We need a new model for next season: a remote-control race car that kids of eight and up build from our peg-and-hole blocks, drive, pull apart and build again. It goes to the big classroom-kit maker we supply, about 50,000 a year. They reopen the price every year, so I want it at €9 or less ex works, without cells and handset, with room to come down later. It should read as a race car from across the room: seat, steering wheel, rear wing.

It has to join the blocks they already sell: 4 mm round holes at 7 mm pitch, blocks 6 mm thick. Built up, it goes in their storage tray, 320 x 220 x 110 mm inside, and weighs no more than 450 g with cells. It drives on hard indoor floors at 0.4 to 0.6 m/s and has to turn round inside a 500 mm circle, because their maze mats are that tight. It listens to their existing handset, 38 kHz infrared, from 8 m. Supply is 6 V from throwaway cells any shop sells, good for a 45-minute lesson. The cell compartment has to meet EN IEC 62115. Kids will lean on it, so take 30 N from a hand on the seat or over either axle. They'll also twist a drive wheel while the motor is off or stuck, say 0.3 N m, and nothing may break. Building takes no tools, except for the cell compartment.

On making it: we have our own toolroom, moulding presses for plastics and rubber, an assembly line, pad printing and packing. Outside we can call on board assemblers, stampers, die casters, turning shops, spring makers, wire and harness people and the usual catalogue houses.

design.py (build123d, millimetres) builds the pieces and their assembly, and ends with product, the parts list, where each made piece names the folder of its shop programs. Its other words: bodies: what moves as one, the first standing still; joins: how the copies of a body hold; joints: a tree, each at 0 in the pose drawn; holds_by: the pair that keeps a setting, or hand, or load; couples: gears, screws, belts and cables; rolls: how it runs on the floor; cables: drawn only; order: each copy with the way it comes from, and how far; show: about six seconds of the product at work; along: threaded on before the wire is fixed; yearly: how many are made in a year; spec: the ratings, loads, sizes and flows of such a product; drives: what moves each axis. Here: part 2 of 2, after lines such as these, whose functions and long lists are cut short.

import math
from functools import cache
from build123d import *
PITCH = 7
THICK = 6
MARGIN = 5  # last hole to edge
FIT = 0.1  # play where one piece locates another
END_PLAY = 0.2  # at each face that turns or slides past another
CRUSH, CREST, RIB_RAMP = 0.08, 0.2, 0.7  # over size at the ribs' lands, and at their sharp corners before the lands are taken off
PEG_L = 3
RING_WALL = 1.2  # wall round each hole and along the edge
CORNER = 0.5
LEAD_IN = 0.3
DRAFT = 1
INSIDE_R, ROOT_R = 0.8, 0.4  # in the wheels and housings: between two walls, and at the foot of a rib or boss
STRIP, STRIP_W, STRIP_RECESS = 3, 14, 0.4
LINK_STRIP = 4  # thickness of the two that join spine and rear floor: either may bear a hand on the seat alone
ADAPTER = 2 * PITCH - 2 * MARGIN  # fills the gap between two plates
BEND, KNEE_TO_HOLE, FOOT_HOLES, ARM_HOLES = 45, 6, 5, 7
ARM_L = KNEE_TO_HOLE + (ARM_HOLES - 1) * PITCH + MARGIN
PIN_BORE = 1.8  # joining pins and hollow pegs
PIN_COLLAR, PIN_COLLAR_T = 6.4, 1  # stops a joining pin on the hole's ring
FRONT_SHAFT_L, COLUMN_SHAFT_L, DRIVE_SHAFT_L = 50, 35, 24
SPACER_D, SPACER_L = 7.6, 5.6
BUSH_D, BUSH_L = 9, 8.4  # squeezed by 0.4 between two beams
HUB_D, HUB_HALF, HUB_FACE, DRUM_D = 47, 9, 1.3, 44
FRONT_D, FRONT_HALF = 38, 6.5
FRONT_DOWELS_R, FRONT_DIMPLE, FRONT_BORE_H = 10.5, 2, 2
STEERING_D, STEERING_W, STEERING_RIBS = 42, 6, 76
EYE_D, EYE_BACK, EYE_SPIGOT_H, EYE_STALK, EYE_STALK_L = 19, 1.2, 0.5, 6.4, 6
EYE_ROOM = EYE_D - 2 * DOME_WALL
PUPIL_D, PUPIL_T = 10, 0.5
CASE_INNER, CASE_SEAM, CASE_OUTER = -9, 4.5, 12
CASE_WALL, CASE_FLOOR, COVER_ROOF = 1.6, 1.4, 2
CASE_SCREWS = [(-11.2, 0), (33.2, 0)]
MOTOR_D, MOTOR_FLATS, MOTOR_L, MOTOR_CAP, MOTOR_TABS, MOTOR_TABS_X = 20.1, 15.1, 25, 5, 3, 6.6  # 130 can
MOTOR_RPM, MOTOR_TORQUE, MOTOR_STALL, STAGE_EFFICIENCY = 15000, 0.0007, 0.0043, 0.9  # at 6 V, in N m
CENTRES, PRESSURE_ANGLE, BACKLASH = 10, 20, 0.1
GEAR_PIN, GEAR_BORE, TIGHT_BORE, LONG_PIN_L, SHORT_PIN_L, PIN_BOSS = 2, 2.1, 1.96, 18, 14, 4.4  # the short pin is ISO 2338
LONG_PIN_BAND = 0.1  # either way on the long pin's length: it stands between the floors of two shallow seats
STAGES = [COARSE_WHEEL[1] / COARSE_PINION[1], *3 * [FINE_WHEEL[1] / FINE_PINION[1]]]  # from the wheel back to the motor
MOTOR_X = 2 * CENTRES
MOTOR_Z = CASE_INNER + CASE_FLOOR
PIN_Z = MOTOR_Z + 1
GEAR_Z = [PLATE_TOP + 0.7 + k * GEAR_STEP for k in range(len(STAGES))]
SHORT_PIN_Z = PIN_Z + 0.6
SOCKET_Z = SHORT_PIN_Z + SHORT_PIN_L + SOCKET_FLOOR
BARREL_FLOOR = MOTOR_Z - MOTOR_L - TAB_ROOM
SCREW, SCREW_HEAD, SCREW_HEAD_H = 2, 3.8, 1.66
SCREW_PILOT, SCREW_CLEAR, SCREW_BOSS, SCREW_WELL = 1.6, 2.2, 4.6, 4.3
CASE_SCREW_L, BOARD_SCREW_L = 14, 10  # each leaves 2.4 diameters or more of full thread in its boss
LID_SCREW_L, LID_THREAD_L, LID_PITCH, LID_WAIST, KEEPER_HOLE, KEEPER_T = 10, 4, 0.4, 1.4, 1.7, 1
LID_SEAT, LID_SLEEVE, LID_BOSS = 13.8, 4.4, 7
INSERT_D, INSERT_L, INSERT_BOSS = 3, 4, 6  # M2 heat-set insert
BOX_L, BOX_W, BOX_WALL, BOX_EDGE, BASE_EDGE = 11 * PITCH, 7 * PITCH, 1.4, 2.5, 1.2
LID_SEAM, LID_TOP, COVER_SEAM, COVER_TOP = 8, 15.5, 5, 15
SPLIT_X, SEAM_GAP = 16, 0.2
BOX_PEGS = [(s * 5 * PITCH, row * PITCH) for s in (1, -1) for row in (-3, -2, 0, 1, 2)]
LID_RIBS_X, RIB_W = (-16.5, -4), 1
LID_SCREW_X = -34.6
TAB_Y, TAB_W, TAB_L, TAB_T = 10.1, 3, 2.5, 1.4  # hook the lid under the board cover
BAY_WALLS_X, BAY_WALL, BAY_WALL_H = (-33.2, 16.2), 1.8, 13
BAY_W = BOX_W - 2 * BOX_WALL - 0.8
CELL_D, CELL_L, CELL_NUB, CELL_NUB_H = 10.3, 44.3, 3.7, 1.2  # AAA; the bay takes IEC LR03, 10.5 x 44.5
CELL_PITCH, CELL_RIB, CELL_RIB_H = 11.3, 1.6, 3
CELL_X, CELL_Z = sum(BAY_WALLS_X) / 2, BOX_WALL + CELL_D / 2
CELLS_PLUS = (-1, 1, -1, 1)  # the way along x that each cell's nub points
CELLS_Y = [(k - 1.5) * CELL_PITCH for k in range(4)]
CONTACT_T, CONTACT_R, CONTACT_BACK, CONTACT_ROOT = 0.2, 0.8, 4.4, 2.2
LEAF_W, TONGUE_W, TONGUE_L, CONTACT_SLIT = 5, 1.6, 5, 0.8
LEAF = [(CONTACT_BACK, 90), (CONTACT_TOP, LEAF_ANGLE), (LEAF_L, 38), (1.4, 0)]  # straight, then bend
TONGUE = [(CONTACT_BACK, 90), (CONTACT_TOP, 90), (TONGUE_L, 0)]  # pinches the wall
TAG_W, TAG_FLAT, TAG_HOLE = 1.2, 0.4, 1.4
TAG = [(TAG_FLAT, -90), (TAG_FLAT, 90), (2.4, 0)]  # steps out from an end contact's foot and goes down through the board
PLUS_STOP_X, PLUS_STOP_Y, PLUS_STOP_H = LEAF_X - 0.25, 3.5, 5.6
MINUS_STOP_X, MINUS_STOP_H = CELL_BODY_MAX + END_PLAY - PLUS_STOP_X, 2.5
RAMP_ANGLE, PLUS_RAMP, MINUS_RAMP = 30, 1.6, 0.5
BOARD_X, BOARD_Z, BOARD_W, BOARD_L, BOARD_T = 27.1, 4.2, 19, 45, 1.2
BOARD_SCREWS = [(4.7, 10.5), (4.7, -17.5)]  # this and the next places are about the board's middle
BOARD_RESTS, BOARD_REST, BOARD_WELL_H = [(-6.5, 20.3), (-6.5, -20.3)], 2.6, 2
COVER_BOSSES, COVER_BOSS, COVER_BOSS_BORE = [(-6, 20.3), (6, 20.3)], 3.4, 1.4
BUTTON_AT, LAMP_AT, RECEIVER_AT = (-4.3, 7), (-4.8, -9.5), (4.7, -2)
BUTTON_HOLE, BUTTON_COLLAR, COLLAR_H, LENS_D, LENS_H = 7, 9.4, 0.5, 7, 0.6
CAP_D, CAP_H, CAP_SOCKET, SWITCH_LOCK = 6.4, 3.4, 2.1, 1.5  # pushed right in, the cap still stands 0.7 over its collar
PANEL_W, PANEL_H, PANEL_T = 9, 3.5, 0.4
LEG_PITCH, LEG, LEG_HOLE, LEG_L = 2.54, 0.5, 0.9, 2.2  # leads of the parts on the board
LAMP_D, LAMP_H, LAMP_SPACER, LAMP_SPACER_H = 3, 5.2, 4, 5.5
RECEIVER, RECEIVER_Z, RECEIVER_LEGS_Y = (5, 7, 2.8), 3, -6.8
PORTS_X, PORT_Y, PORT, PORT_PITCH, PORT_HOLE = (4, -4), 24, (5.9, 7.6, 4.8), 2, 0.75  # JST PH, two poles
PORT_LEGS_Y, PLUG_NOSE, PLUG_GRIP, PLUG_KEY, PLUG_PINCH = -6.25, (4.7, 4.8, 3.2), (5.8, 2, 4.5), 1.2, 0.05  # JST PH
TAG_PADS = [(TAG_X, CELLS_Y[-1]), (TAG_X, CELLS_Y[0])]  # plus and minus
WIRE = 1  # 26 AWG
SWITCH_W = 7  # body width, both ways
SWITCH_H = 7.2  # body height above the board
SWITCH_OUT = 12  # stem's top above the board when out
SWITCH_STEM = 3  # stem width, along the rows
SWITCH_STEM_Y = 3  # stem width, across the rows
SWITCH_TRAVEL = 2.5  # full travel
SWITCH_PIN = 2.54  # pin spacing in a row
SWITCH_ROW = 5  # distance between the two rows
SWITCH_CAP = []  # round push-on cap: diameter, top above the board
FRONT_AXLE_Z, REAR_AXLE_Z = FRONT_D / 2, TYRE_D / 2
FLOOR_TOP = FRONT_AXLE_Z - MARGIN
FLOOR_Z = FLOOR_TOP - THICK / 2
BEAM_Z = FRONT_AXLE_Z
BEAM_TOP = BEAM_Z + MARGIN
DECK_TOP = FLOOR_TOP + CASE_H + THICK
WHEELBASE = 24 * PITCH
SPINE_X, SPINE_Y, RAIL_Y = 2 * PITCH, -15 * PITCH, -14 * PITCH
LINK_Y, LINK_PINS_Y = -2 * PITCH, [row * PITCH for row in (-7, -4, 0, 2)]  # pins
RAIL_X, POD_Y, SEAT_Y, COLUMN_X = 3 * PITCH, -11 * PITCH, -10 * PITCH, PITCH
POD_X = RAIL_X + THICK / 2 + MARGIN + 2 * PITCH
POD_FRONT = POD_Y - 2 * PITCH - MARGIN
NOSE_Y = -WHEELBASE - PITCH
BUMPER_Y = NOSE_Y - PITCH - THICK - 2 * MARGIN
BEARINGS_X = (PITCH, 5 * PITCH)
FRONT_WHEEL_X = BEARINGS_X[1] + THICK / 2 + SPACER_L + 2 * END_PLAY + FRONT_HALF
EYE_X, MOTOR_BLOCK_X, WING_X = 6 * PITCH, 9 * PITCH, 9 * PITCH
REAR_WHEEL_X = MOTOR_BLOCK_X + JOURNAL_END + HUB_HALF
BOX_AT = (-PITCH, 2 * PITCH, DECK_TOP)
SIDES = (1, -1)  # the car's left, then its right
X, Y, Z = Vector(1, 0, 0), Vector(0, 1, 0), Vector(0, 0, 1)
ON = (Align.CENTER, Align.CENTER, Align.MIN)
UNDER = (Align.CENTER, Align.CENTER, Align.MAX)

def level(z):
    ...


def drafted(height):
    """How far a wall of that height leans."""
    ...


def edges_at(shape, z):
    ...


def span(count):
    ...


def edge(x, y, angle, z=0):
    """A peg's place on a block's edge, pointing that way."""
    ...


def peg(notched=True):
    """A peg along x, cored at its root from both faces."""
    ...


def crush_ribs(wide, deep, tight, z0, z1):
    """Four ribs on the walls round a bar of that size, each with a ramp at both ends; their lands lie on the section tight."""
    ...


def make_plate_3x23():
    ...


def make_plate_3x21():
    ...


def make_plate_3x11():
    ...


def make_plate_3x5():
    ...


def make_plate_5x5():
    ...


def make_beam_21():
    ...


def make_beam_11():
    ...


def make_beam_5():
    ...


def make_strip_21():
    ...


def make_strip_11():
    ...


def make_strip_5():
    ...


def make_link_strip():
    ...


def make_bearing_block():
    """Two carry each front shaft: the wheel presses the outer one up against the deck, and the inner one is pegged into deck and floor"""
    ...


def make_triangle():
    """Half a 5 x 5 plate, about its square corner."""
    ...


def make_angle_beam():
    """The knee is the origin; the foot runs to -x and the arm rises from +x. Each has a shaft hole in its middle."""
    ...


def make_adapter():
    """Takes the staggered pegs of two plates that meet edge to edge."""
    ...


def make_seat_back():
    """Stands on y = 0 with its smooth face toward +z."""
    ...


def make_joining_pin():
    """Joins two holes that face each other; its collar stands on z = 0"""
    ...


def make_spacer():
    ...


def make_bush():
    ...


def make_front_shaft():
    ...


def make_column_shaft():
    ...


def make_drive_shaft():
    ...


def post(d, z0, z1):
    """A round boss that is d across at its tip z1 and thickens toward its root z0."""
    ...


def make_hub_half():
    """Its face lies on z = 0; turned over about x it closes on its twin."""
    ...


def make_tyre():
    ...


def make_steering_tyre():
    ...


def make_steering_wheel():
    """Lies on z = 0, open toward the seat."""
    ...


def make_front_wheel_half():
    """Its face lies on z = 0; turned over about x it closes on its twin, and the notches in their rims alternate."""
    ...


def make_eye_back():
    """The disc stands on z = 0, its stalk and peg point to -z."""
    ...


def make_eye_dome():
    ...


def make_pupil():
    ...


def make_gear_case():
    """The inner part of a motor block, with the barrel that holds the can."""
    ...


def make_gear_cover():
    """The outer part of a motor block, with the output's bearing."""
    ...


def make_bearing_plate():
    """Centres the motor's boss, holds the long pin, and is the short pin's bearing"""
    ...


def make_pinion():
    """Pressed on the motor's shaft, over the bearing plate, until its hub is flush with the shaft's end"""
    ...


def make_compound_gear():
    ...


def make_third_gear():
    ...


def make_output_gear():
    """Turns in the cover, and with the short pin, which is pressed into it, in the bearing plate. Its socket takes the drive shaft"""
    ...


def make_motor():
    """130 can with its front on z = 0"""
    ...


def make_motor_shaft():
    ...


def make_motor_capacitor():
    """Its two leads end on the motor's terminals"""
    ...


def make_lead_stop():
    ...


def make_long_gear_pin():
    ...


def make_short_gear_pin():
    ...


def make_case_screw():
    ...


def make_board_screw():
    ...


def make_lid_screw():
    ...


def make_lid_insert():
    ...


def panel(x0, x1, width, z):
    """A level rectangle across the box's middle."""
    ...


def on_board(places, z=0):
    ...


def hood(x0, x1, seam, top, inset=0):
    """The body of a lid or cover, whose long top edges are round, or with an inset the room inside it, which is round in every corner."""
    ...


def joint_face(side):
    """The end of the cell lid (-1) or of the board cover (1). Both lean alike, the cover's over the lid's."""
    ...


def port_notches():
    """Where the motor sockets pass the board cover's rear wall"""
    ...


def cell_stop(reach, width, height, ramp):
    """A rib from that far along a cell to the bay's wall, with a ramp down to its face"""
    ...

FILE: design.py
def make_box_base():
    left, right, inside = -BOX_L / 2, BOX_L / 2, BOX_W - 2 * BOX_WALL
    with BuildPart() as room:
        extrude(panel(left + BOX_WALL, right - BOX_WALL, inside, LID_SEAM), BOX_WALL - LID_SEAM, taper=DRAFT)
        fillet(room.edges() - edges_at(room, LID_SEAM), INSIDE_R)
    with BuildPart() as part:
        extrude(panel(left, right, BOX_W, COVER_SEAM), -COVER_SEAM, taper=DRAFT)
        fillet(part.faces().sort_by(Axis.Z)[0].edges().filter_by(Axis.X), BASE_EDGE)
        extrude(panel(left, SPLIT_X - SEAM_GAP / 2, BOX_W, COVER_SEAM), LID_SEAM - COVER_SEAM, taper=DRAFT)
        add(room.part, mode=Mode.SUBTRACT)
        for x in BAY_WALLS_X:  # carry the contacts
            half = BAY_WALL / 2 + drafted(BAY_WALL_H - BOX_WALL)
            extrude(panel(x - half, x + half, inside + BOX_WALL, BOX_WALL), COVER_SEAM - BOX_WALL, taper=DRAFT)
            fillet(edges_at(part, BOX_WALL).filter_by(Axis.Y).filter_by_position(Axis.X, x - BAY_WALL, x + BAY_WALL), INSIDE_R)
            extrude(panel(x - half, x + half, BAY_W, BOX_WALL), BAY_WALL_H - BOX_WALL, taper=DRAFT)
            chamfer(part.edges(Select.LAST).group_by(Axis.Z)[-1].filter_by(Axis.Y), 2 * LEAD_IN)
        with Locations(*[(SPLIT_X, s * TAB_Y, COVER_TOP - BOX_WALL - TAB_T - 2 * END_PLAY) for s in SIDES]):  # the lid's tabs pass here
            Box(3 * BAY_WALL, TAB_W + 0.8, 2 * TAB_T, align=ON, mode=Mode.SUBTRACT)
        with BuildSketch(level(BAY_WALL_H)):  # windows into which the leaves flex
            with Locations(*[(x, y) for x in BAY_WALLS_X for y in CELLS_Y]):
                Rectangle(2 * BAY_WALL, LEAF_W + CONTACT_SLIT)
        extrude(amount=BOX_WALL + MINUS_STOP_H - BAY_WALL_H, taper=DRAFT, mode=Mode.SUBTRACT)
        with Locations((BAY_WALLS_X[0], 0, LID_SEAM)):  # the sleeve of the lid's screw passes here
            Box(2 * BAY_WALL, CELL_PITCH, BAY_WALL_H, align=ON, mode=Mode.SUBTRACT)
        with Locations((CELL_X, 0, BOX_WALL)):  # part the cells
            with GridLocations(1, CELL_PITCH, 1, 3):
                Box(CELL_L / 2, CELL_RIB, CELL_RIB_H, align=ON)
        fillet(part.edges(Select.LAST).group_by(Axis.Z)[0], ROOT_R)
        for y, plus in zip(CELLS_Y, CELLS_PLUS):
            with Locations(*[edge(CELL_X, y + s * PLUS_STOP_Y, 90 - 90 * plus, BOX_WALL) for s in SIDES]):
                add(cell_stop(PLUS_STOP_X, RIB_W, PLUS_STOP_H, PLUS_RAMP))
            with Locations(edge(CELL_X, y, 90 + 90 * plus, BOX_WALL)):
                add(cell_stop(MINUS_STOP_X, CELL_RIB, MINUS_STOP_H, MINUS_RAMP))
        with Locations((LID_SCREW_X, 0)):  # takes the insert
            add(post(INSERT_BOSS, BOX_WALL, LID_SEAM))
            add(post(SCREW_CLEAR, LID_SEAM, BOX_WALL), mode=Mode.SUBTRACT)
            with Locations((0, 0, LID_SEAM)):
                Cylinder(INSERT_D / 2, INSERT_L + 1, align=UNDER, mode=Mode.SUBTRACT)
        with Locations(*on_board(BOARD_RESTS)):
            add(post(BOARD_REST, BOX_WALL, BOARD_Z))
        with Locations(*on_board(BOARD_SCREWS)):  # the screws come from below
            add(post(SCREW_WELL + 2 * RING_WALL, BOX_WALL, BOARD_Z))
            fillet(edges_at(part, BOX_WALL).filter_by(lambda foot: foot.is_closed), ROOT_R)
            add(post(SCREW_WELL, 0, BOARD_WELL_H), mode=Mode.SUBTRACT)
            Cylinder(SCREW_CLEAR / 2, BOARD_Z, align=ON, mode=Mode.SUBTRACT)
        with Locations(*BOX_PEGS):
            add(peg(False), rotation=(0, 90, 0))
            Cylinder(PIN_BORE / 2, PEG_L, align=UNDER, mode=Mode.SUBTRACT)
    return part.part


def make_cell_lid():
    """Slides under the board cover's edge with two tabs, and is shut by one captive screw, which lifts into its sleeve to let the lid slide."""
    left, end = -BOX_L / 2, SPLIT_X - SEAM_GAP / 2
    ceiling, tab_z = LID_TOP - BOX_WALL, COVER_TOP - BOX_WALL - END_PLAY - TAB_T
    with BuildPart() as part:
        add(hood(left, SPLIT_X, LID_SEAM, LID_TOP))
        add(hood(left + BOX_WALL, SPLIT_X + BOX_EDGE, LID_SEAM, LID_TOP, BOX_WALL), mode=Mode.SUBTRACT)
        with Locations(*[(x, 0, ceiling + BOX_WALL / 4) for x in LID_RIBS_X]):  # keep the cells down
            Box(RIB_W, BOX_W - 2 * BOX_WALL, ceiling + BOX_WALL / 4 - BOX_WALL - CELL_D - 0.4, align=UNDER)
        fillet(edges_at(part, ceiling).filter_by(Axis.Y).sort_by(Axis.X)[1:-1], ROOT_R)
        with Locations(*[(end - TAB_L, s * TAB_Y, tab_z) for s in SIDES]):
            Box(TAB_L, TAB_W, ceiling - tab_z, align=(Align.MIN, Align.CENTER, Align.MIN))
            split(bisect_by=joint_face(-1), keep=Keep.BOTTOM)
            Box(2 * TAB_L, TAB_W, TAB_T, align=(Align.MIN, Align.CENTER, Align.MIN))
        with Locations((LID_SCREW_X, 0)):
            keeper = LID_SEAT - KEEPER_T
            add(post(LID_SLEEVE, ceiling, LID_SEAM))
            extrude(panel(left + BOX_WALL / 2, LID_SCREW_X, LID_SLEEVE - RIB_W, ceiling), LID_SEAM - ceiling, taper=DRAFT)  # ties the sleeve to the end wall
            with Locations((0, 0, ceiling)):
                Cone(LID_SLEEVE / 2, LID_BOSS / 2, ceiling - keeper + END_PLAY, align=UNDER)
            add(post(SCREW_WELL, LID_TOP, LID_SEAT), mode=Mode.SUBTRACT)
            add(post(SCREW_CLEAR, LID_SEAM, keeper), mode=Mode.SUBTRACT)
            Hole(KEEPER_HOLE / 2)
    return part.part


def make_board_cover():
    start, right = SPLIT_X - BOX_WALL, BOX_L / 2
    ceiling, board_top = COVER_TOP - BOX_WALL, BOARD_Z + BOARD_T
    with BuildPart() as part:
        add(hood(start, right, COVER_SEAM, COVER_TOP))
        with Locations((BOARD_X, -BOX_W / 2, COVER_SEAM)):
            Box(PANEL_W, 2 * PANEL_T, PANEL_H, align=ON)
        add(hood(start - BOX_WALL, right - BOX_WALL, COVER_SEAM, COVER_TOP, BOX_WALL), mode=Mode.SUBTRACT)
        split(bisect_by=joint_face(1), keep=Keep.TOP)
        with Locations(*on_board(BOARD_SCREWS)):  # clamp the board
            add(post(SCREW_BOSS, ceiling, board_top))
            fillet(edges_at(part, ceiling).filter_by(lambda foot: foot.is_closed), ROOT_R)
            add(post(SCREW_PILOT - drafted(ceiling - board_top), board_top, ceiling - 1), mode=Mode.SUBTRACT)
        with Locations(*on_board(COVER_BOSSES)):  # keep the motor sockets down
            foot = board_top + PORT[2] + FIT
            add(post(COVER_BOSS, ceiling, foot))
            add(post(COVER_BOSS_BORE, foot, ceiling), mode=Mode.SUBTRACT)
        with Locations(*on_board([BUTTON_AT], COVER_TOP)):
            Cylinder(BUTTON_COLLAR / 2, COLLAR_H, align=ON)
            Hole(BUTTON_HOLE / 2)
        with Locations(*on_board([LAMP_AT], COVER_TOP)):
            Hole(LAMP_D / 2 + 0.2)
        with Locations(*on_board([RECEIVER_AT], COVER_TOP)):  # window over the infrared receiver
            Cone(LENS_D / 2, LENS_D / 2 - LENS_H, LENS_H, align=ON)
            Cylinder(LENS_D / 2 - LENS_H - RING_WALL, LENS_H, align=ON, mode=Mode.SUBTRACT)
        extrude(port_notches(), 2 * BOX_WALL, mode=Mode.SUBTRACT)
    return part.part


def contact_finger(run, width, heading=90):
    """One finger, from the foot of the contact's back up over the wall's top, which is z = 0, or downward. The cell lies toward +x."""
    at = Location((-(BAY_WALL + CONTACT_T) / 2, -CONTACT_R - CONTACT_BACK), (0, 0, heading))
    point = lambda place, out: tuple((place * Pos(0, out * CONTACT_T / 2)).position)[:2]
    with BuildPart() as part:
        with BuildSketch(Plane.XZ):
            with BuildLine():
                Line(point(at, 1), point(at, -1))
                for length, angle in run:
                    ahead, turn = at * Pos(length, 0), -angle * heading / 90
                    centre = math.copysign(CONTACT_R + CONTACT_T / 2, turn)
                    arc = [ahead * Pos(0, centre) * Rot(0, 0, turn * share) * Pos(0, -centre) for share in (0, 0.5, 1)]
                    for out in SIDES:
                        Line(point(at, out), point(ahead, out))
                        if angle:
                            ThreePointArc(*[point(place, out) for place in arc])
                    at = arc[-1]
                Line(point(at, 1), point(at, -1))
            make_face()
        extrude(amount=width / 2, both=True)
    return part.part


# Fingers of each contact: place across, width, run
BRIDGE_FINGERS = [(-CELL_PITCH / 2, LEAF_W, LEAF), (0, CELL_PITCH - LEAF_W - 2 * CONTACT_SLIT, TONGUE), (CELL_PITCH / 2, LEAF_W, LEAF)]
TONGUE_Y = (LEAF_W + TONGUE_W) / 2 + CONTACT_SLIT
TERMINAL_FINGERS = [(-TONGUE_Y, TONGUE_W, TONGUE), (0, LEAF_W, LEAF), (TONGUE_Y, TONGUE_W, TONGUE)]


def contact(fingers, tag=False):
    """A comb that clips over a bay wall: tongues pinch the wall, leaves press on the cells"""
    foot = -CONTACT_R - CONTACT_BACK
    with BuildPart() as part:
        with Locations((-(BAY_WALL + CONTACT_T) / 2, 0, foot)):
            Box(CONTACT_T, 2 * fingers[-1][0] + fingers[-1][1], CONTACT_ROOT, align=ON)
        for y, width, run in fingers:
            with Locations((0, y)):
                add(contact_finger(run, width))
        if tag:
            add(contact_finger(TAG, TAG_W, heading=-90))
    return part.part


def make_bridge_contact():
    return contact(BRIDGE_FINGERS)


def make_end_contact():
    """Its tag is soldered into the board before both go into the box"""
    return contact(TERMINAL_FINGERS, tag=True)


def make_cell():
    with BuildPart() as part:
        Cylinder(CELL_D / 2, CELL_L - CELL_NUB_H, align=ON)
        chamfer(part.edges().filter_by(GeomType.CIRCLE), 0.4)
        Cylinder(CELL_NUB / 2, CELL_L, align=ON)
    return part.part


def row(at, count, pitch):
    return [(at[0] + (k - (count - 1) / 2) * pitch, at[1]) for k in range(count)]


# Leads of the parts that stand on the board, about each part's origin
SWITCH_LEGS = [at for s in SIDES for at in row((0, s * SWITCH_ROW / 2), 3, SWITCH_PIN)]
LAMP_LEGS = row((0, 0), 2, LEG_PITCH)
RECEIVER_LEGS = row((0, RECEIVER_LEGS_Y), 3, LEG_PITCH)
PORT_LEGS = row((0, PORT_LEGS_Y), 2, -PORT_PITCH)  # JST S2B-PH-K: with its mouth toward +y, pin 1 lies toward +x


def make_board():
    """The receiver and motor driver, bare"""
    parts = [(BUTTON_AT, SWITCH_LEGS, LEG_HOLE), (LAMP_AT, LAMP_LEGS, LEG_HOLE), (RECEIVER_AT, RECEIVER_LEGS, LEG_HOLE)]
    parts += [((x, PORT_Y), PORT_LEGS, PORT_HOLE) for x in PORTS_X]
    parts += [((0, 0), TAG_PADS, TAG_HOLE), ((0, 0), BOARD_SCREWS, SCREW_CLEAR)]
    with BuildPart() as part:
        Box(BOARD_W, BOARD_L, BOARD_T, align=ON)
        for at, holes, d in parts:
            with Locations(at):
                with Locations(*holes):
                    Hole(d / 2)
    return part.part


def legs(places, top=0):
    """Leads that go down through the board."""
    with BuildPart() as part:
        with Locations(*[(x, y, top) for x, y in places]):
            Box(LEG, LEG, top + LEG_L, align=UNDER)
    return part.part


def make_switch_body():
    with BuildPart() as body:
        with Locations((0, 0, SWITCH_H / 2)):
            Box(SWITCH_W, SWITCH_W, SWITCH_H)
        chamfer(body.faces().sort_by(Axis.Z)[-1].edges(), 0.3)
        with Locations(*[(0, s * SWITCH_W / 2, SWITCH_H * 0.4) for s in (-1, 1)]):
            Box(SWITCH_W * 0.4, 0.4, 1.4, mode=Mode.SUBTRACT)  # windows where the housing snaps on its base
        with Locations((0, 0, SWITCH_H)):
            Box(SWITCH_STEM + 0.2, SWITCH_STEM_Y + 0.2, 3, mode=Mode.SUBTRACT)
        with Locations((0, 0, SWITCH_H - 0.7)):  # room for the stem's foot, which the lip above holds in
            Box(SWITCH_STEM + 1.2, SWITCH_STEM_Y + 1.2, SWITCH_TRAVEL + 1.2, align=(Align.CENTER, Align.CENTER, Align.MAX), mode=Mode.SUBTRACT)
        with GridLocations(SWITCH_PIN, SWITCH_ROW, 3, 2):
            with Locations((0, 0, -1.25)):
                Box(0.6, 0.3, 4.5)
    return body.part


def make_switch_stem():
    with BuildPart() as stem:
        with Locations((0, 0, SWITCH_H - 1.75)):
            Box(SWITCH_STEM + 1, SWITCH_STEM_Y + 1, 1, align=(Align.CENTER, Align.CENTER, Align.MIN))  # foot, held under the lip
            Box(SWITCH_STEM, SWITCH_STEM_Y, SWITCH_OUT - SWITCH_H + 1.75, align=(Align.CENTER, Align.CENTER, Align.MIN))
        chamfer(stem.faces().sort_by(Axis.Z)[-1].edges(), 0.3)
        for d, top in SWITCH_CAP:
            with Locations((0, 0, SWITCH_H + SWITCH_TRAVEL + 0.2)):
                Cylinder(d / 2, top - SWITCH_H - SWITCH_TRAVEL - 0.2, align=(Align.CENTER, Align.CENTER, Align.MIN))
            fillet(stem.edges().sort_by(Axis.Z)[-1], 0.5)
    return stem.part


def make_button_cap():
    """Clear, pushed on the switch's stem."""
    with BuildSketch() as tight:
        Rectangle(SWITCH_STEM - CRUSH, SWITCH_STEM_Y - CRUSH)
    with BuildPart() as room:
        Box(SWITCH_STEM + FIT, SWITCH_STEM_Y + FIT, CAP_SOCKET, align=ON)
        add(crush_ribs(SWITCH_STEM, SWITCH_STEM_Y, tight.sketch, RIB_RAMP + FIT, CAP_SOCKET), mode=Mode.SUBTRACT)
    with BuildPart() as part:
        add(post(CAP_D - 2 * drafted(CAP_H), 0, CAP_H))
        fillet(part.edges().sort_by(Axis.Z)[-1], CORNER)
        add(room.part, mode=Mode.SUBTRACT)
    return part.part


def make_lamp():
    """A 3 mm LED on its spacer."""
    dome = LAMP_SPACER_H + LAMP_H - LAMP_D / 2
    with BuildPart() as part:
        Cylinder(LAMP_SPACER / 2, LAMP_SPACER_H + 1, align=ON)
        Cylinder(LAMP_D / 2, dome, align=ON)
        with Locations((0, 0, dome)):
            Sphere(LAMP_D / 2, arc_size1=0, align=ON)
        add(legs(LAMP_LEGS))
    return part.part


def make_receiver():
    """Its leads are bent so that it looks up"""
    with BuildPart() as part:
        with Locations((0, 0, RECEIVER_Z)):
            Box(*RECEIVER, align=ON)
        with Locations((0, 0, RECEIVER_Z + RECEIVER[2])):
            Sphere(2, arc_size1=0, align=ON)
        with Locations(*[(x, y / 2, RECEIVER_Z + 1) for x, y in RECEIVER_LEGS]):
            Box(LEG, -RECEIVER_LEGS_Y, LEG, align=UNDER)
        add(legs(RECEIVER_LEGS, RECEIVER_Z + 1))
    return part.part


def plug_nose(tighter=0):
    """What enters the socket, with the rib that keys it; the socket's mouth is y = 0."""
    with BuildPart() as part:
        with Locations((0, -PLUG_NOSE[1] / 2, PORT[2] / 2)):
            Box(PLUG_NOSE[0] - tighter, PLUG_NOSE[1], PLUG_NOSE[2] - tighter)
            Box(PLUG_KEY, PLUG_NOSE[1], PORT[2] / 2, align=ON)
    return part.part


def make_motor_socket():
    with BuildPart() as part:
        Box(*PORT, align=(Align.CENTER, Align.MAX, Align.MIN))
        add(plug_nose(PLUG_PINCH), mode=Mode.SUBTRACT)
        add(legs(PORT_LEGS))
    return part.part


def make_motor_plug():
    with BuildPart() as part:
        add(plug_nose())
        with Locations((0, PLUG_GRIP[1] / 2, PORT[2] / 2)):
            Box(*PLUG_GRIP)
    return part.part


def place(at, length=X, side=Y):
    """Lays a piece with its x along length and its y toward side."""
    return Location(Plane(at, x_dir=length, z_dir=length.cross(side)))


def axle(s, x, y, z):
    """A frame on side s whose z points outward and whose x points to the rear."""
    return place((s * x, y, z), Y, s * Z)


def twins(middle, half):
    """The places of a wheel's inner and outer half."""
    return [middle * Pos(0, 0, -half), middle * Pos(0, 0, half) * Rot(180, 0, 0)]


MOTOR_BLOCKS = [axle(s, MOTOR_BLOCK_X, 0, REAR_AXLE_Z) for s in SIDES]
REAR_WHEELS = [axle(s, REAR_WHEEL_X, 0, REAR_AXLE_Z) for s in SIDES]
FRONT_WHEELS = [axle(s, FRONT_WHEEL_X, -WHEELBASE, FRONT_AXLE_Z) for s in SIDES]
GEARS = [(CENTRES, GEAR_Z[0]), (0, GEAR_Z[1])]
WING_KNEE = place((0, 2 * PITCH + KNEE_TO_HOLE, DECK_TOP + MARGIN), Y, Z)
COLUMN_KNEE = place((0, POD_Y - 2 * PITCH - KNEE_TO_HOLE, BEAM_Z), -Y, Z)
STEERING = COLUMN_KNEE * Rot(0, 0, BEND) * place((KNEE_TO_HOLE + 3 * PITCH, MARGIN + STRIP, 0), Z, X)
EYES = [place((s * EYE_X, BUMPER_Y - THICK / 2 - EYE_STALK_L, BEAM_Z), X, Z) for s in SIDES]
BOX = Pos(*BOX_AT)
BOARD = BOX * Pos(BOARD_X, 0, BOARD_Z)
BOARD_TOP = BOARD * Pos(0, 0, BOARD_T)
PORTS = [BOARD_TOP * Pos(x, PORT_Y) for x in PORTS_X]
BRIDGES = [BOX * Pos(BAY_WALLS_X[0], s * CELL_PITCH, BAY_WALL_H) for s in SIDES] + [BOX * edge(BAY_WALLS_X[1], 0, 180, BAY_WALL_H)]
TERMINALS = [BOX * edge(BAY_WALLS_X[1], y, 180, BAY_WALL_H) for y in (CELLS_Y[-1], CELLS_Y[0])]  # plus, minus
INNER_SPACER_X = BEARINGS_X[1] - THICK / 2 - END_PLAY - SPACER_L / 2
OUTER_SPACER_X = BEARINGS_X[1] + THICK / 2 + END_PLAY + SPACER_L / 2
FRONT_BUSH_X = INNER_SPACER_X - SPACER_L / 2 - BUSH_L / 2
FRONT_SHAFT_X = FRONT_WHEEL_X + FRONT_HALF - FRONT_BORE_H - FRONT_SHAFT_L / 2

if __name__ == "__main__":
    plate_3x23, plate_3x21, plate_3x5, plate_5x5 = make_plate_3x23(), make_plate_3x21(), make_plate_3x5(), make_plate_5x5()
    triangle, adapter = make_triangle(), make_adapter()
    beam_21, beam_11, beam_5, angle_beam = make_beam_21(), make_beam_11(), make_beam_5(), make_angle_beam()
    strip_21, strip_11, link_strip = make_strip_21(), make_strip_11(), make_link_strip()
    joining_pin, bearing_block = make_joining_pin(), make_bearing_block()
    spacer, bush, front_shaft, drive_shaft = make_spacer(), make_bush(), make_front_shaft(), make_drive_shaft()
    front_wheel_half, hub_half, rear_tyre = make_front_wheel_half(), make_hub_half(), make_tyre()
    eye_back, eye_dome, pupil = make_eye_back(), make_eye_dome(), make_pupil()
    gear_case, gear_cover, bearing_plate, case_screw = make_gear_case(), make_gear_cover(), make_bearing_plate(), make_case_screw()
    motor, motor_shaft, motor_capacitor, lead_stop = make_motor(), make_motor_shaft(), make_motor_capacitor(), make_lead_stop()
    pinion, compound_gear, third_gear, output_gear = make_pinion(), make_compound_gear(), make_third_gear(), make_output_gear()
    long_gear_pin, short_gear_pin = make_long_gear_pin(), make_short_gear_pin()
    bridge_contact, end_contact, cell, board_screw = make_bridge_contact(), make_end_contact(), make_cell(), make_board_screw()
    motor_socket, motor_plug = make_motor_socket(), make_motor_plug()
    assembly = Compound(children=[
        *[place((s * SPINE_X, SPINE_Y, FLOOR_Z), -Y, -X) * plate_3x23 for s in SIDES],  # Plate 3x23
        place((0, PITCH, FLOOR_Z)) * plate_3x21,  # Plate 3x21-1
        place((0, -PITCH, DECK_TOP - THICK / 2), X, -Y) * plate_3x21,  # Plate 3x21-2
        place((0, -2 * PITCH, FLOOR_Z)) * beam_21,  # Beam 21-1
        place((0, 2 * PITCH, DECK_TOP - THICK / 2), X, -Y) * beam_21,  # Beam 21-2
        WING_KNEE * Rot(0, 0, BEND) * place((ARM_L + THICK / 2, 0, 0), Z, Y) * beam_21,  # Beam 21-3
        place((0, BUMPER_Y, BEAM_Z), X, Z) * beam_21,  # Beam 21-4
        *[place((s * SPINE_X, LINK_Y, FLOOR_TOP + PIN_COLLAR_T + LINK_STRIP / 2), Y, X) * link_strip for s in SIDES],  # Turquoise strip 11
        *[Pos(s * SPINE_X, y, FLOOR_TOP) * joining_pin for s in SIDES for y in LINK_PINS_Y],  # Joining pin
        *[STEERING * Pos(s * 2 * PITCH, 0) * joining_pin for s in SIDES],  # Joining pin
        *[place((s * RAIL_X, RAIL_Y, BEAM_Z), Y, -Z) * beam_11 for s in SIDES],  # Beam 11
        place((0, NOSE_Y - PITCH, BEAM_Z), X, -Z) * beam_11,  # Beam 11-3
        *[place((s * POD_X, POD_Y, BEAM_Z), -Y, -s * X) * plate_5x5 for s in SIDES],  # Plate 5x5
        *[place((s * POD_X, POD_FRONT - ADAPTER / 2, BEAM_Z), X, Z) * adapter for s in SIDES],  # Adapter
        *[place((s * (RAIL_X + THICK / 2), POD_FRONT - ADAPTER, BEAM_Z), s * X, -Y) * triangle for s in SIDES],  # Triangle
        *[place((s * (POD_X + k * PITCH), POD_Y, BEAM_TOP + THICK / 2), Y, -Z) * beam_5 for s in SIDES for k in (0, 2)],  # Beam 5
        place((0, BUMPER_Y + THICK / 2 + MARGIN, BEAM_Z)) * beam_5,  # Beam 5-5
        *[place((s * (POD_X + PITCH), POD_Y, BEAM_TOP + THICK + MARGIN), -Y, X) * plate_3x5 for s in SIDES],  # Plate 3x5
        *[Pos(s * WING_X, 0) * WING_KNEE * angle_beam for s in SIDES],  # Angle beam
        *[Pos(s * COLUMN_X, 0) * COLUMN_KNEE * angle_beam for s in SIDES],  # Angle beam
        Pos(0, POD_Y, BEAM_Z) * make_column_shaft(),  # Column shaft-1
        STEERING * Pos(0, 0, -STRIP / 2) * make_strip_5(),  # Strip 5-1
        STEERING * Pos(0, 0, PIN_COLLAR_T) * make_steering_wheel(),  # Steering wheel-1
        STEERING * Pos(0, 0, PIN_COLLAR_T + HUB_FACE + STEERING_W / 2) * make_steering_tyre(),  # Steering tyre-1
        place((0, SEAT_Y, BEAM_TOP + STRIP / 2)) * strip_11,  # White strip 11-1
        place((0, SEAT_Y, BEAM_TOP + STRIP), X, Z) * make_seat_back(),  # Seat back-1
        place((0, NOSE_Y, BEAM_TOP + THICK / 2)) * make_plate_3x11(),  # Plate 3x11-1
        place((0, NOSE_Y + span(3) / 2 + STRIP / 2, BEAM_TOP + THICK / 2), X, Z) * strip_11,  # White strip 11-2
        *[place((0, BUMPER_Y, BEAM_Z + s * (MARGIN + STRIP / 2))) * strip_21 for s in SIDES],  # Strip 21
        *[at * eye_back for at in EYES],  # Eye back
        *[at * Pos(0, 0, EYE_BACK) * eye_dome for at in EYES],  # Eye dome
        *[at * Pos(0, (PUPIL_D - EYE_ROOM) / 2 + FIT, EYE_BACK + EYE_SPIGOT_H) * pupil for at in EYES],  # Pupil
        *[axle(s, x, -WHEELBASE, FRONT_AXLE_Z) * bearing_block for s in SIDES for x in BEARINGS_X],  # Bearing block
        *[Pos(s * FRONT_SHAFT_X, -WHEELBASE, FRONT_AXLE_Z) * front_shaft for s in SIDES],  # Front shaft
        *[axle(s, x, -WHEELBASE, FRONT_AXLE_Z) * spacer for s in SIDES for x in (INNER_SPACER_X, OUTER_SPACER_X)],  # Spacer
        *[axle(s, FRONT_BUSH_X, -WHEELBASE, FRONT_AXLE_Z) * bush for s in SIDES],  # Bush
        *[axle(s, (COLUMN_X + RAIL_X) / 2, POD_Y, BEAM_Z) * bush for s in SIDES],  # Bush
        *[at * front_wheel_half for middle in FRONT_WHEELS for at in twins(middle, FRONT_HALF)],  # Front wheel half
        *[at * hub_half for middle in REAR_WHEELS for at in twins(middle, HUB_HALF)],  # Hub half
        *[at * rear_tyre for at in REAR_WHEELS],  # Tyre
        *[Pos(s * (MOTOR_BLOCK_X + SOCKET_Z + DRIVE_SHAFT_L / 2), 0, REAR_AXLE_Z) * drive_shaft for s in SIDES],  # Drive shaft
        *[at * gear_case for at in MOTOR_BLOCKS],  # Gear case
        *[at * gear_cover for at in MOTOR_BLOCKS],  # Gear cover
        *[at * Pos(x, y, CASE_OUTER) * case_screw for at in MOTOR_BLOCKS for x, y in CASE_SCREWS],  # Case screw
        *[at * bearing_plate for at in MOTOR_BLOCKS],  # Bearing plate
        *[at * Pos(MOTOR_X, 0, MOTOR_Z) * motor for at in MOTOR_BLOCKS],  # Motor
        *[at * Pos(MOTOR_X, 0, MOTOR_Z) * motor_shaft for at in MOTOR_BLOCKS],  # Motor shaft
        *[at * Pos(MOTOR_X, 0, MOTOR_Z - MOTOR_L - 2) * motor_capacitor for at in MOTOR_BLOCKS],  # Motor capacitor
        *[at * Pos(MOTOR_X + s * MOTOR_TABS_X, 0, BARREL_FLOOR) * lead_stop for at in MOTOR_BLOCKS for s in SIDES],  # Lead stop
        *[at * Pos(MOTOR_X, 0, GEAR_Z[0]) * pinion for at in MOTOR_BLOCKS],  # Pinion
        *[at * Pos(CENTRES, 0, PIN_Z) * long_gear_pin for at in MOTOR_BLOCKS],  # Long gear pin
        *[at * Pos(0, 0, SHORT_PIN_Z) * short_gear_pin for at in MOTOR_BLOCKS],  # Short gear pin
        *[at * Pos(x, 0, z) * compound_gear for at in MOTOR_BLOCKS for x, z in GEARS],  # Compound gear
        *[at * Pos(CENTRES, 0, GEAR_Z[2]) * third_gear for at in MOTOR_BLOCKS],  # Third gear
        *[at * Pos(0, 0, GEAR_Z[-1]) * output_gear for at in MOTOR_BLOCKS],  # Output gear
        BOX * make_box_base(),  # Box base-1
        BOX * make_cell_lid(),  # Cell lid-1
        BOX * make_board_cover(),  # Board cover-1
        BOX * Pos(LID_SCREW_X, 0, LID_SEAT) * make_lid_screw(),  # Lid screw-1
        BOX * Pos(LID_SCREW_X, 0, LID_SEAM) * make_lid_insert(),  # Lid insert-1
        *[BOX * Pos(*at) * Rot(180, 0, 0) * board_screw for at in on_board(BOARD_SCREWS, BOARD_WELL_H)],  # Board screw
        *[at * bridge_contact for at in BRIDGES],  # Bridge contact
        *[at * end_contact for at in TERMINALS],  # End contact
        *[BOX * Pos(CELL_X, y, CELL_Z) * Rot(0, 90 * plus, 0) * Pos(0, 0, PLUS_STOP_X + CELL_NUB_H - CELL_L) * cell for y, plus in zip(CELLS_Y, CELLS_PLUS)],  # Cell
        BOARD * make_board(),  # Board-1
        BOARD_TOP * Pos(*BUTTON_AT) * make_switch_body(),  # Switch body-1
        BOARD_TOP * Pos(*BUTTON_AT) * make_switch_stem(),  # Switch stem-1
        BOARD_TOP * Pos(*BUTTON_AT, SWITCH_OUT - CAP_SOCKET) * make_button_cap(),  # Button cap-1
        BOARD_TOP * Pos(*LAMP_AT) * make_lamp(),  # Lamp-1
        BOARD_TOP * Pos(*RECEIVER_AT) * make_receiver(),  # Receiver-1
        *[at * motor_socket for at in PORTS],  # Motor socket
        *[at * motor_plug for at in PORTS],  # Motor plug
    ])

TURQUOISE, RED, YELLOW, GREEN, BLUE = "#1fb5c4 plastic", "#e8301f plastic", "#fbb424 plastic", "#1f9e45 plastic", "#1668c8 plastic"
MAGENTA, CRIMSON, WHITE, BLACK, SMOKED = "#b01878 plastic", "#c8182c plastic", "#ececee plastic", "#1c1c20 plastic", "#5a4238 clear plastic"
POM, NYLON, RUBBER, SPRING_STEEL = "acetal (POM)", "PA6-GF30", "rubber NR", "stainless spring steel 301"
MOTOR_NAME, SWITCH_NAME = "small brushed DC motor 130, 6 V, 15000 rpm", "PCB latching push switch 7 x 7, self-locking"
RATIO, EFFICIENCY = math.prod(STAGES), STAGE_EFFICIENCY ** len(STAGES)

# The blocks by their task; pairs stand left, then right
SPINE, REAR_FLOOR, REAR_DECK, FRONT_DECK = ("Plate 3x23-1", "Plate 3x23-2"), "Plate 3x21-1", "Plate 3x21-2", "Plate 3x11-1"
LOWER_BEAM, UPPER_BEAM, WING, BUMPER = (f"Beam 21-{n}" for n in (1, 2, 3, 4))
NOSE_BEAM, BUMPER_LINK, SEAT_BASE, SCREEN = "Beam 11-3", "Beam 5-5", "White strip 11-1", "White strip 11-2"
HANDS = ((1, "left", X), (2, "right", -X))


def copies(piece, n, count):
    """The copies of a piece on side n, which has count of them."""
    return [f"{piece}-{(n - 1) * count + k + 1}" for k in range(count)]


def made(name, finish, material="ABS", folder=None, **more):
    return {name: {"folder": folder or name.lower().replace(" ", "_"), "material": material, "finish": finish, **more}}


def put(names, way=None, travel=20):
    step = {"put": [names] if isinstance(names, str) else list(names)}
    return step if way is None else {**step, "from": way, "travel": travel}

def point(at, x=0, y=0, z=0):
    return (at * Pos(x, y, z)).position


def pegged(n):
    """The press and push fits of side n."""
    spine, rail, link, strut, column = SPINE[n - 1], f"Beam 11-{n}", f"Turquoise strip 11-{n}", f"Angle beam-{n}", f"Angle beam-{n + 2}"
    side, pins, bearings = f"Plate 5x5-{n}", copies("Joining pin", n, 4), copies("Bearing block", n, 2)
    front, hubs = copies("Front wheel half", n, 2), copies("Hub half", n, 2)
    return [
        *[(pin, link) for pin in pins], *[(pin, spine) for pin in pins[:2]], *[(pin, REAR_FLOOR) for pin in pins[2:]],
        *[(f"{half}-{n}", block) for half in ("Gear case", "Gear cover") for block in (LOWER_BEAM, REAR_FLOOR, REAR_DECK, UPPER_BEAM)],
        (strut, REAR_DECK), (strut, UPPER_BEAM), (strut, WING),
        (rail, spine), (rail, side), (rail, f"Triangle-{n}"), (rail, SEAT_BASE), (f"Adapter-{n}", side), (f"Adapter-{n}", f"Triangle-{n}"),
        *[(leg, block) for leg in copies("Beam 5", n, 2) for block in (side, f"Plate 3x5-{n}")],
        (column, spine), (column, SEAT_BASE), (column, "Strip 5-1"), (f"Bush-{n + 2}", "Column shaft-1"),
        (f"Joining pin-{n + 8}", "Strip 5-1"), (f"Joining pin-{n + 8}", "Steering wheel-1"),
        (NOSE_BEAM, spine), (bearings[0], spine), *[(bearing, FRONT_DECK) for bearing in bearings],
        (f"Strip 21-{n}", BUMPER), (f"Eye back-{n}", BUMPER),
        front, *[(piece, f"Front shaft-{n}") for piece in (*front, f"Bush-{n}")],
        hubs, *[(hub, f"Tyre-{n}") for hub in hubs], *[(piece, f"Drive shaft-{n}") for piece in (*hubs, f"Output gear-{n}")],
        (f"Pinion-{n}", f"Motor shaft-{n}"), (f"Output gear-{n}", f"Short gear pin-{n}"), (f"Motor plug-{n}", f"Motor socket-{n}"),
    ]


def train(n, hand):
    """A motor block's turning bodies from the wheel back to the motor: name, gear, distance behind the axle."""
    first, second, third = *copies("Compound gear", n, 2), f"Third gear-{n}"
    return [(f"{hand} rear wheel", f"Output gear-{n}", 0), (f"{hand} third gear", third, CENTRES), (f"{hand} second gear", second, 0),
            (f"{hand} first gear", first, CENTRES), (f"{hand} rotor", f"Pinion-{n}", MOTOR_X)]


def bodies(n, hand):
    moving = {name: [gear] for name, gear, _ in train(n, hand)}
    moving[f"{hand} rear wheel"] += [f"Short gear pin-{n}", f"Drive shaft-{n}", *copies("Hub half", n, 2), f"Tyre-{n}"]
    moving[f"{hand} rotor"] += [f"Motor shaft-{n}"]
    # The two spacers lie loose on the shaft and need not turn with it
    moving[f"{hand} front wheel"] = [*copies("Front wheel half", n, 2), f"Front shaft-{n}", f"Bush-{n}", *copies("Spacer", n, 2)]
    return moving


def hinges(n, hand):
    places = [(name, point(MOTOR_BLOCKS[n - 1], x)) for name, _, x in train(n, hand)] + [(f"{hand} front wheel", point(FRONT_WHEELS[n - 1]))]
    return [{"name": name, "type": "hinge", "on": "frame", "moves": name, "at": at, "axis": X} for name, at in places]


def groups(n, hand, out):
    """What is built aside for side n."""
    front, hubs = copies("Front wheel half", n, 2), copies("Hub half", n, 2)
    spacers, bearings = copies("Spacer", n, 2), copies("Bearing block", n, 2)
    return [
        {"group": f"{hand} motor", "steps": [
            put([f"Motor-{n}", f"Motor shaft-{n}"]), put(f"Bearing plate-{n}", out), put(f"Pinion-{n}", out), put(f"Motor capacitor-{n}", out.X * Z)]},
        {"group": f"{hand} motor block", "steps": [
            put(f"Gear case-{n}"), put(copies("Lead stop", n, 2), out, 50), put(f"@{hand} motor", out, 50),
            put([f"Long gear pin-{n}", f"Short gear pin-{n}"], out),
            *[put(gear, out) for gear in (*copies("Compound gear", n, 2), f"Third gear-{n}", f"Output gear-{n}")],
            put(f"Gear cover-{n}", out), put(copies("Case screw", n, 2), out)]},
        {"group": f"{hand} hub", "steps": [put(hubs[0]), put(f"Tyre-{n}", out), put(hubs[1], out), put(f"Drive shaft-{n}", -out)]},
        {"group": f"{hand} roller", "steps": [
            put(front[0]), put(front[1], out), put(f"Front shaft-{n}", -out),
            *[put(name, -out, 45) for name in (spacers[1], bearings[1], spacers[0], f"Bush-{n}", bearings[0])]]},
        {"group": f"{hand} eye", "steps": [put(f"Eye back-{n}"), put(f"Pupil-{n}", -Y), put(f"Eye dome-{n}", -Y)]},
        {"group": f"{hand} pod", "steps": [
            put(f"Plate 5x5-{n}"), put(f"Adapter-{n}", -Y), put(f"Triangle-{n}", -Y), put(f"Beam 11-{n}", -out),
            put(copies("Beam 5", n, 2), Z)]},
    ]


def motor_wire(n, pole):
    """From a motor terminal out of the barrel's end, back under the box and up into the plug. Both blocks are wired alike, red to pin 1"""
    inward, block, plug = -SIDES[n - 1] * X, MOTOR_BLOCKS[n - 1], PORTS[n - 1]
    across = MOTOR_X + pole * MOTOR_TABS_X
    hole = point(block, across, 0, BARREL_FLOOR - CASE_FLOOR - 1)
    end = point(plug, pole * PORT_PITCH / 2, PLUG_GRIP[1], PORT[2] / 2)
    loop = Vector(end.X - PITCH, end.Y + PITCH, end.Z - PITCH)
    low = Vector(hole.X + inward.X * (2 - pole / 2) * PITCH, end.Y - 2, hole.Z + 2)
    through = [(point(block, across, 0, MOTOR_Z - MOTOR_L - MOTOR_TABS), inward), (hole, inward), (low, Y), (loop, Z), (end, -Y)]
    return {"d": WIRE, "finish": "red plastic" if pole > 0 else "black plastic", "through": [["frame", at, way] for at, way in through]}


product = {
    "name": "Peg-block remote-control race car",
    "yearly": 50000,
    "pieces": {
        **made("Plate 3x23", TURQUOISE), **made("Plate 3x21", TURQUOISE), **made("Plate 3x11", TURQUOISE), **made("Plate 3x5", GREEN),
        **made("Plate 5x5", RED), **made("Triangle", MAGENTA), **made("Adapter", BLACK), **made("Seat back", GREEN),
        **made("Beam 21", RED), **made("Beam 11", YELLOW), **made("Beam 5", BLUE), **made("Angle beam", YELLOW),
        **made("Strip 21", WHITE), **made("Strip 5", WHITE),
        **made("White strip 11", WHITE, folder="strip_11"), **made("Turquoise strip 11", TURQUOISE, folder="link_strip"),
        **made("Bearing block", YELLOW), **made("Joining pin", TURQUOISE), **made("Spacer", WHITE, POM), **made("Bush", "#9c1418 rubber", RUBBER),
        **made("Front shaft", CRIMSON, POM), **made("Column shaft", CRIMSON, POM), **made("Drive shaft", "#b8b8bc plastic", NYLON),
        **made("Front wheel half", CRIMSON), **made("Hub half", WHITE), **made("Tyre", "black rubber", RUBBER),
        **made("Steering wheel", WHITE), **made("Steering tyre", "black rubber", RUBBER),
        **made("Eye back", WHITE), **made("Eye dome", "clear"),
        **made("Pupil", BLACK, "PET", rattles=True),  # a loose disc under the dome, not a ball
        **made("Gear case", BLACK), **made("Gear cover", BLACK), **made("Bearing plate", BLACK),
        **made("Pinion", WHITE, POM), **made("Compound gear", WHITE, POM), **made("Third gear", WHITE, POM), **made("Output gear", WHITE, POM),
        **made("Box base", SMOKED), **made("Cell lid", SMOKED), **made("Board cover", SMOKED), **made("Button cap", "clear"),
        **made("Bridge contact", "nickel", SPRING_STEEL, flexible=True), **made("End contact", "nickel", SPRING_STEEL, flexible=True),
        **made("Board", "green plastic", "FR4"),
        "Motor": {"bought": MOTOR_NAME, "material": "steel", "finish": "zinc steel", "grams": 16.6},
        "Motor shaft": {"bought": MOTOR_NAME, "material": "steel", "finish": "steel", "grams": 0.27},
        "Motor capacitor": {"bought": "ceramic capacitor 100 nF 50 V, radial leads", "material": "ceramic", "finish": "#d8a030 plastic", "grams": 0.15},
        "Lead stop": {"bought": "crimp sleeve 2.6 x 2 for a 1 mm lead", "material": "brass", "finish": "brass", "grams": 0.08},
        "Long gear pin": {"bought": f"polished steel axle pin {GEAR_PIN} h8 x {LONG_PIN_L}, length +-{LONG_PIN_BAND}, ends chamfered 0.2",
                          "material": "steel", "finish": "steel", "grams": 0.44},
        "Short gear pin": {"bought": f"ISO2338 {GEAR_PIN}x{SHORT_PIN_L}"},
        "Case screw": {"bought": f"TAPPING {SCREW}x{CASE_SCREW_L}"},
        "Board screw": {"bought": f"TAPPING {SCREW}x{BOARD_SCREW_L}"},
        "Lid screw": {"bought": f"captive pan head screw M{SCREW} x {LID_SCREW_L}, cross recess, waisted shank", "material": "steel", "finish": "zinc steel",
                      "grams": 0.28, "threads": [{"male": True, "d": SCREW, "pitch": LID_PITCH, "from": [0, 0, LID_THREAD_L - LID_SCREW_L], "to": [0, 0, -LID_SCREW_L]}]},
        "Lid insert": {"bought": f"INSERT M{SCREW}x{INSERT_L}"},
        "Cell": {"bought": "CELL AAA", "grams": 11.5},
        "Switch body": {"bought": SWITCH_NAME, "material": "pa66", "finish": "black plastic", "grams": 0.62},
        "Switch stem": {"bought": SWITCH_NAME, "material": "pom", "finish": "#4a80c8 plastic", "grams": 0.08},
        "Lamp": {"bought": "red LED, 3 mm, 2 V 20 mA, on a 5.5 mm spacer", "material": "epoxy", "finish": "red plastic", "grams": 0.2},
        "Receiver": {"bought": "infrared receiver TSOP38238, 38 kHz, 3.3 V", "material": "epoxy", "finish": "black plastic", "grams": 0.3},
        "Motor socket": {"bought": "JST PH socket S2B-PH-K, 2 poles, 2 A", "material": "pa66", "finish": WHITE, "grams": 0.2},
        "Motor plug": {"bought": "JST PH plug PHR-2, 2 poles, 2 A", "material": "pa66", "finish": WHITE, "grams": 0.1},
    },
    "bodies": {"frame": list(SPINE), **bodies(1, "left"), **bodies(2, "right"), "button": ["Switch stem-1", "Button cap-1"],
               "column shaft": ["Column shaft-1", *copies("Bush", 2, 2)]},
    "joins": [
        *[[*pair, "press"] for n, _, _ in HANDS for pair in pegged(n)],
        *[[*pair, "press"] for pair in ((NOSE_BEAM, FRONT_DECK), (SCREEN, FRONT_DECK), (BUMPER_LINK, NOSE_BEAM), (BUMPER_LINK, BUMPER),
                                        ("Seat back-1", SEAT_BASE), ("Steering tyre-1", "Steering wheel-1"), ("Button cap-1", "Switch stem-1"),
                                        ("Box base-1", REAR_DECK), ("Box base-1", UPPER_BEAM), ("Lid insert-1", "Box base-1"))],
        *[[f"Eye dome-{n}", f"Eye back-{n}", "weld"] for n, _, _ in HANDS],  # heat sealed round the rim
        *[[f"Motor capacitor-{n}", f"Motor-{n}", "solder"] for n, _, _ in HANDS],
        *[[name, "Board-1", "solder"] for name in ("Switch body-1", "Lamp-1", "Receiver-1", *copies("Motor socket", 1, 2), *copies("End contact", 1, 2))],
        *[[name, "Box base-1", "clamp"] for name in (*copies("Bridge contact", 1, 3), *copies("End contact", 1, 2))],
    ],
    "joints": [
        *hinges(1, "left"), *hinges(2, "right"),
        {"name": "button", "type": "slide", "on": "frame", "moves": "button", "at": point(BOARD_TOP, *BUTTON_AT, SWITCH_OUT), "axis": -Z, "range": [0, SWITCH_TRAVEL]},
        # No axis of the car: this shaft ties the two column beams together, and only its squeezed bushes keep it from turning
        {"name": "column shaft", "type": "hinge", "on": "frame", "moves": "column shaft", "at": [0, POD_Y, BEAM_Z], "axis": X,
         "holds_by": ["Bush-3", "Angle beam-3"]},
    ],
    "couples": [{"follows": fast, "drive": slow, "ratio": -stage, "between": [fast_gear, slow_gear]} for n, hand, _ in HANDS
                for (slow, slow_gear, _), (fast, fast_gear, _), stage in zip(train(n, hand), train(n, hand)[1:], STAGES)],
    "drives": [{"joint": f"{hand} rear wheel", "by": [f"Motor-{n}", f"Motor shaft-{n}"], "speed": round(6 * MOTOR_RPM / RATIO), "brake": False,
                "rated": round(MOTOR_TORQUE * RATIO * EFFICIENCY, 3), "peak": round(MOTOR_STALL * RATIO * EFFICIENCY, 3)}
               for n, hand, _ in HANDS],
    "rolls": {"along": -Y, "wheels": [wheel for n, hand, _ in HANDS for wheel in (
        [f"{hand} rear wheel", f"Tyre-{n}"], [f"{hand} front wheel", *copies("Front wheel half", n, 2)])]},
    # Supply: four AAA cells, 6 V, 0.6 A running and 2.9 A at most, by the end contacts' tags to the board and through its resettable 1.1 A fuse,
    # which a diode trips if the supply is ever reversed.
    # 6 V rail: two MOSFET bridges, with 1 ms of dead time at a reversal. Each reaches its motor through a socket, a keyed plug and two 26 AWG wires.
    # The bridges pulse the motors down to 5.5 V while the cells give more, so that fresh cells don't drive the car over 0.6 m/s.
    # A motor that takes over 0.4 A on its shunt for 0.5 s is rested for 6 s, so that it loses under 1 W, stalled or not.
    # Plus on red turns a block's output clockwise, seen from its wheel; the blocks face opposite ways, so the board alone reverses the left one.
    # 3.3 V rail: a regulator on the board, 12 mA, for the microcontroller, the infrared receiver and the lamp behind its resistor, all soldered in.
    # Stop: the latching button feeds that regulator; out, no gate is driven, which cuts both drives.
    "cables": [motor_wire(n, pole) for n, _, _ in HANDS for pole in SIDES],
    # Each motor's leads are threaded through the barrel's floor, given their stops and soldered on before the motor slides in.
    # The lid's screw is turned through its keeper hole once, by the maker, and then stays with the lid.
    "order": [
        *groups(*HANDS[0]), *groups(*HANDS[1]),
        {"group": "electronics", "steps": [
            put("Board-1"), put(["Switch body-1", "Switch stem-1"], Z), put(["Lamp-1", "Receiver-1", *copies("Motor socket", 1, 2)], Z),
            put(copies("End contact", 1, 2), Z)]},
        {"group": "control box", "steps": [
            put("Box base-1"), put("Lid insert-1", Z), put(copies("Bridge contact", 1, 3), Z), put("@electronics", Z),
            put("Board cover-1", Z), put(copies("Board screw", 1, 2), -Z), put("Button cap-1", Z)]},
        {"group": "column", "steps": [
            put("Steering wheel-1"), put("Steering tyre-1", Plane(STEERING).z_dir),
            *[put(names, -Plane(STEERING).z_dir) for names in (["Joining pin-9", "Joining pin-10"], "Strip 5-1", copies("Angle beam", 2, 2))],
            put("Column shaft-1", X, 40), put("Bush-3", X), put("Bush-4", -X)]},
        {"group": "nose", "steps": [
            put(FRONT_DECK), put(NOSE_BEAM, -Z), put(SCREEN, Y), put(BUMPER_LINK, -Y), put(BUMPER, -Y),
            put("Strip 21-1", Z), put("Strip 21-2", -Z), put("@left eye", -Y), put("@right eye", -Y),
            put("@left roller", -Z, 30), put("@right roller", -Z, 30)]},
        put(REAR_FLOOR),
        put([pin for n, _, _ in HANDS for pin in copies("Joining pin", n, 4)[2:]], Z),
        put("@left motor block", Z), put("@right motor block", Z), put(LOWER_BEAM, -Z), put(copies("Turquoise strip 11", 1, 2), Z),
        put([pin for n, _, _ in HANDS for pin in copies("Joining pin", n, 4)[:2]], -Z), put(SPINE, -Z),
        put([REAR_DECK, UPPER_BEAM], Z), put("@left pod", Z), put("@right pod", Z), put("@column", Z, 30), put(SEAT_BASE, Z), put("Seat back-1", Z),
        put(copies("Plate 3x5", 1, 2), Z), put("@nose", Z), put(copies("Angle beam", 1, 2), Z), put(WING, Plane(WING_KNEE * Rot(0, 0, BEND)).x_dir), put("@control box", Z),
        *[put(f"@{hand} hub", out) for _, hand, out in HANDS],
        put(copies("Cell", 1, 4), Z), {"put": ["Cell lid-1"], "path": [-X * (TAB_L + 0.5), Z * 20]}, put("Lid screw-1", Z), put(copies("Motor plug", 1, 2), Y),
    ],
    "show": [
        {"move": {"button": SWITCH_TRAVEL}, "seconds": 0.3}, {"move": {"button": SWITCH_LOCK}, "seconds": 0.2}, {"light": True, "seconds": 0.3},
        {"move": {"roll": 300}, "seconds": 2}, {"move": {"roll": -100}, "seconds": 2.3}, {"move": {"roll": 0}, "seconds": 1},
    ],
    "spec": {"grams": 411, "volts": 6},
}
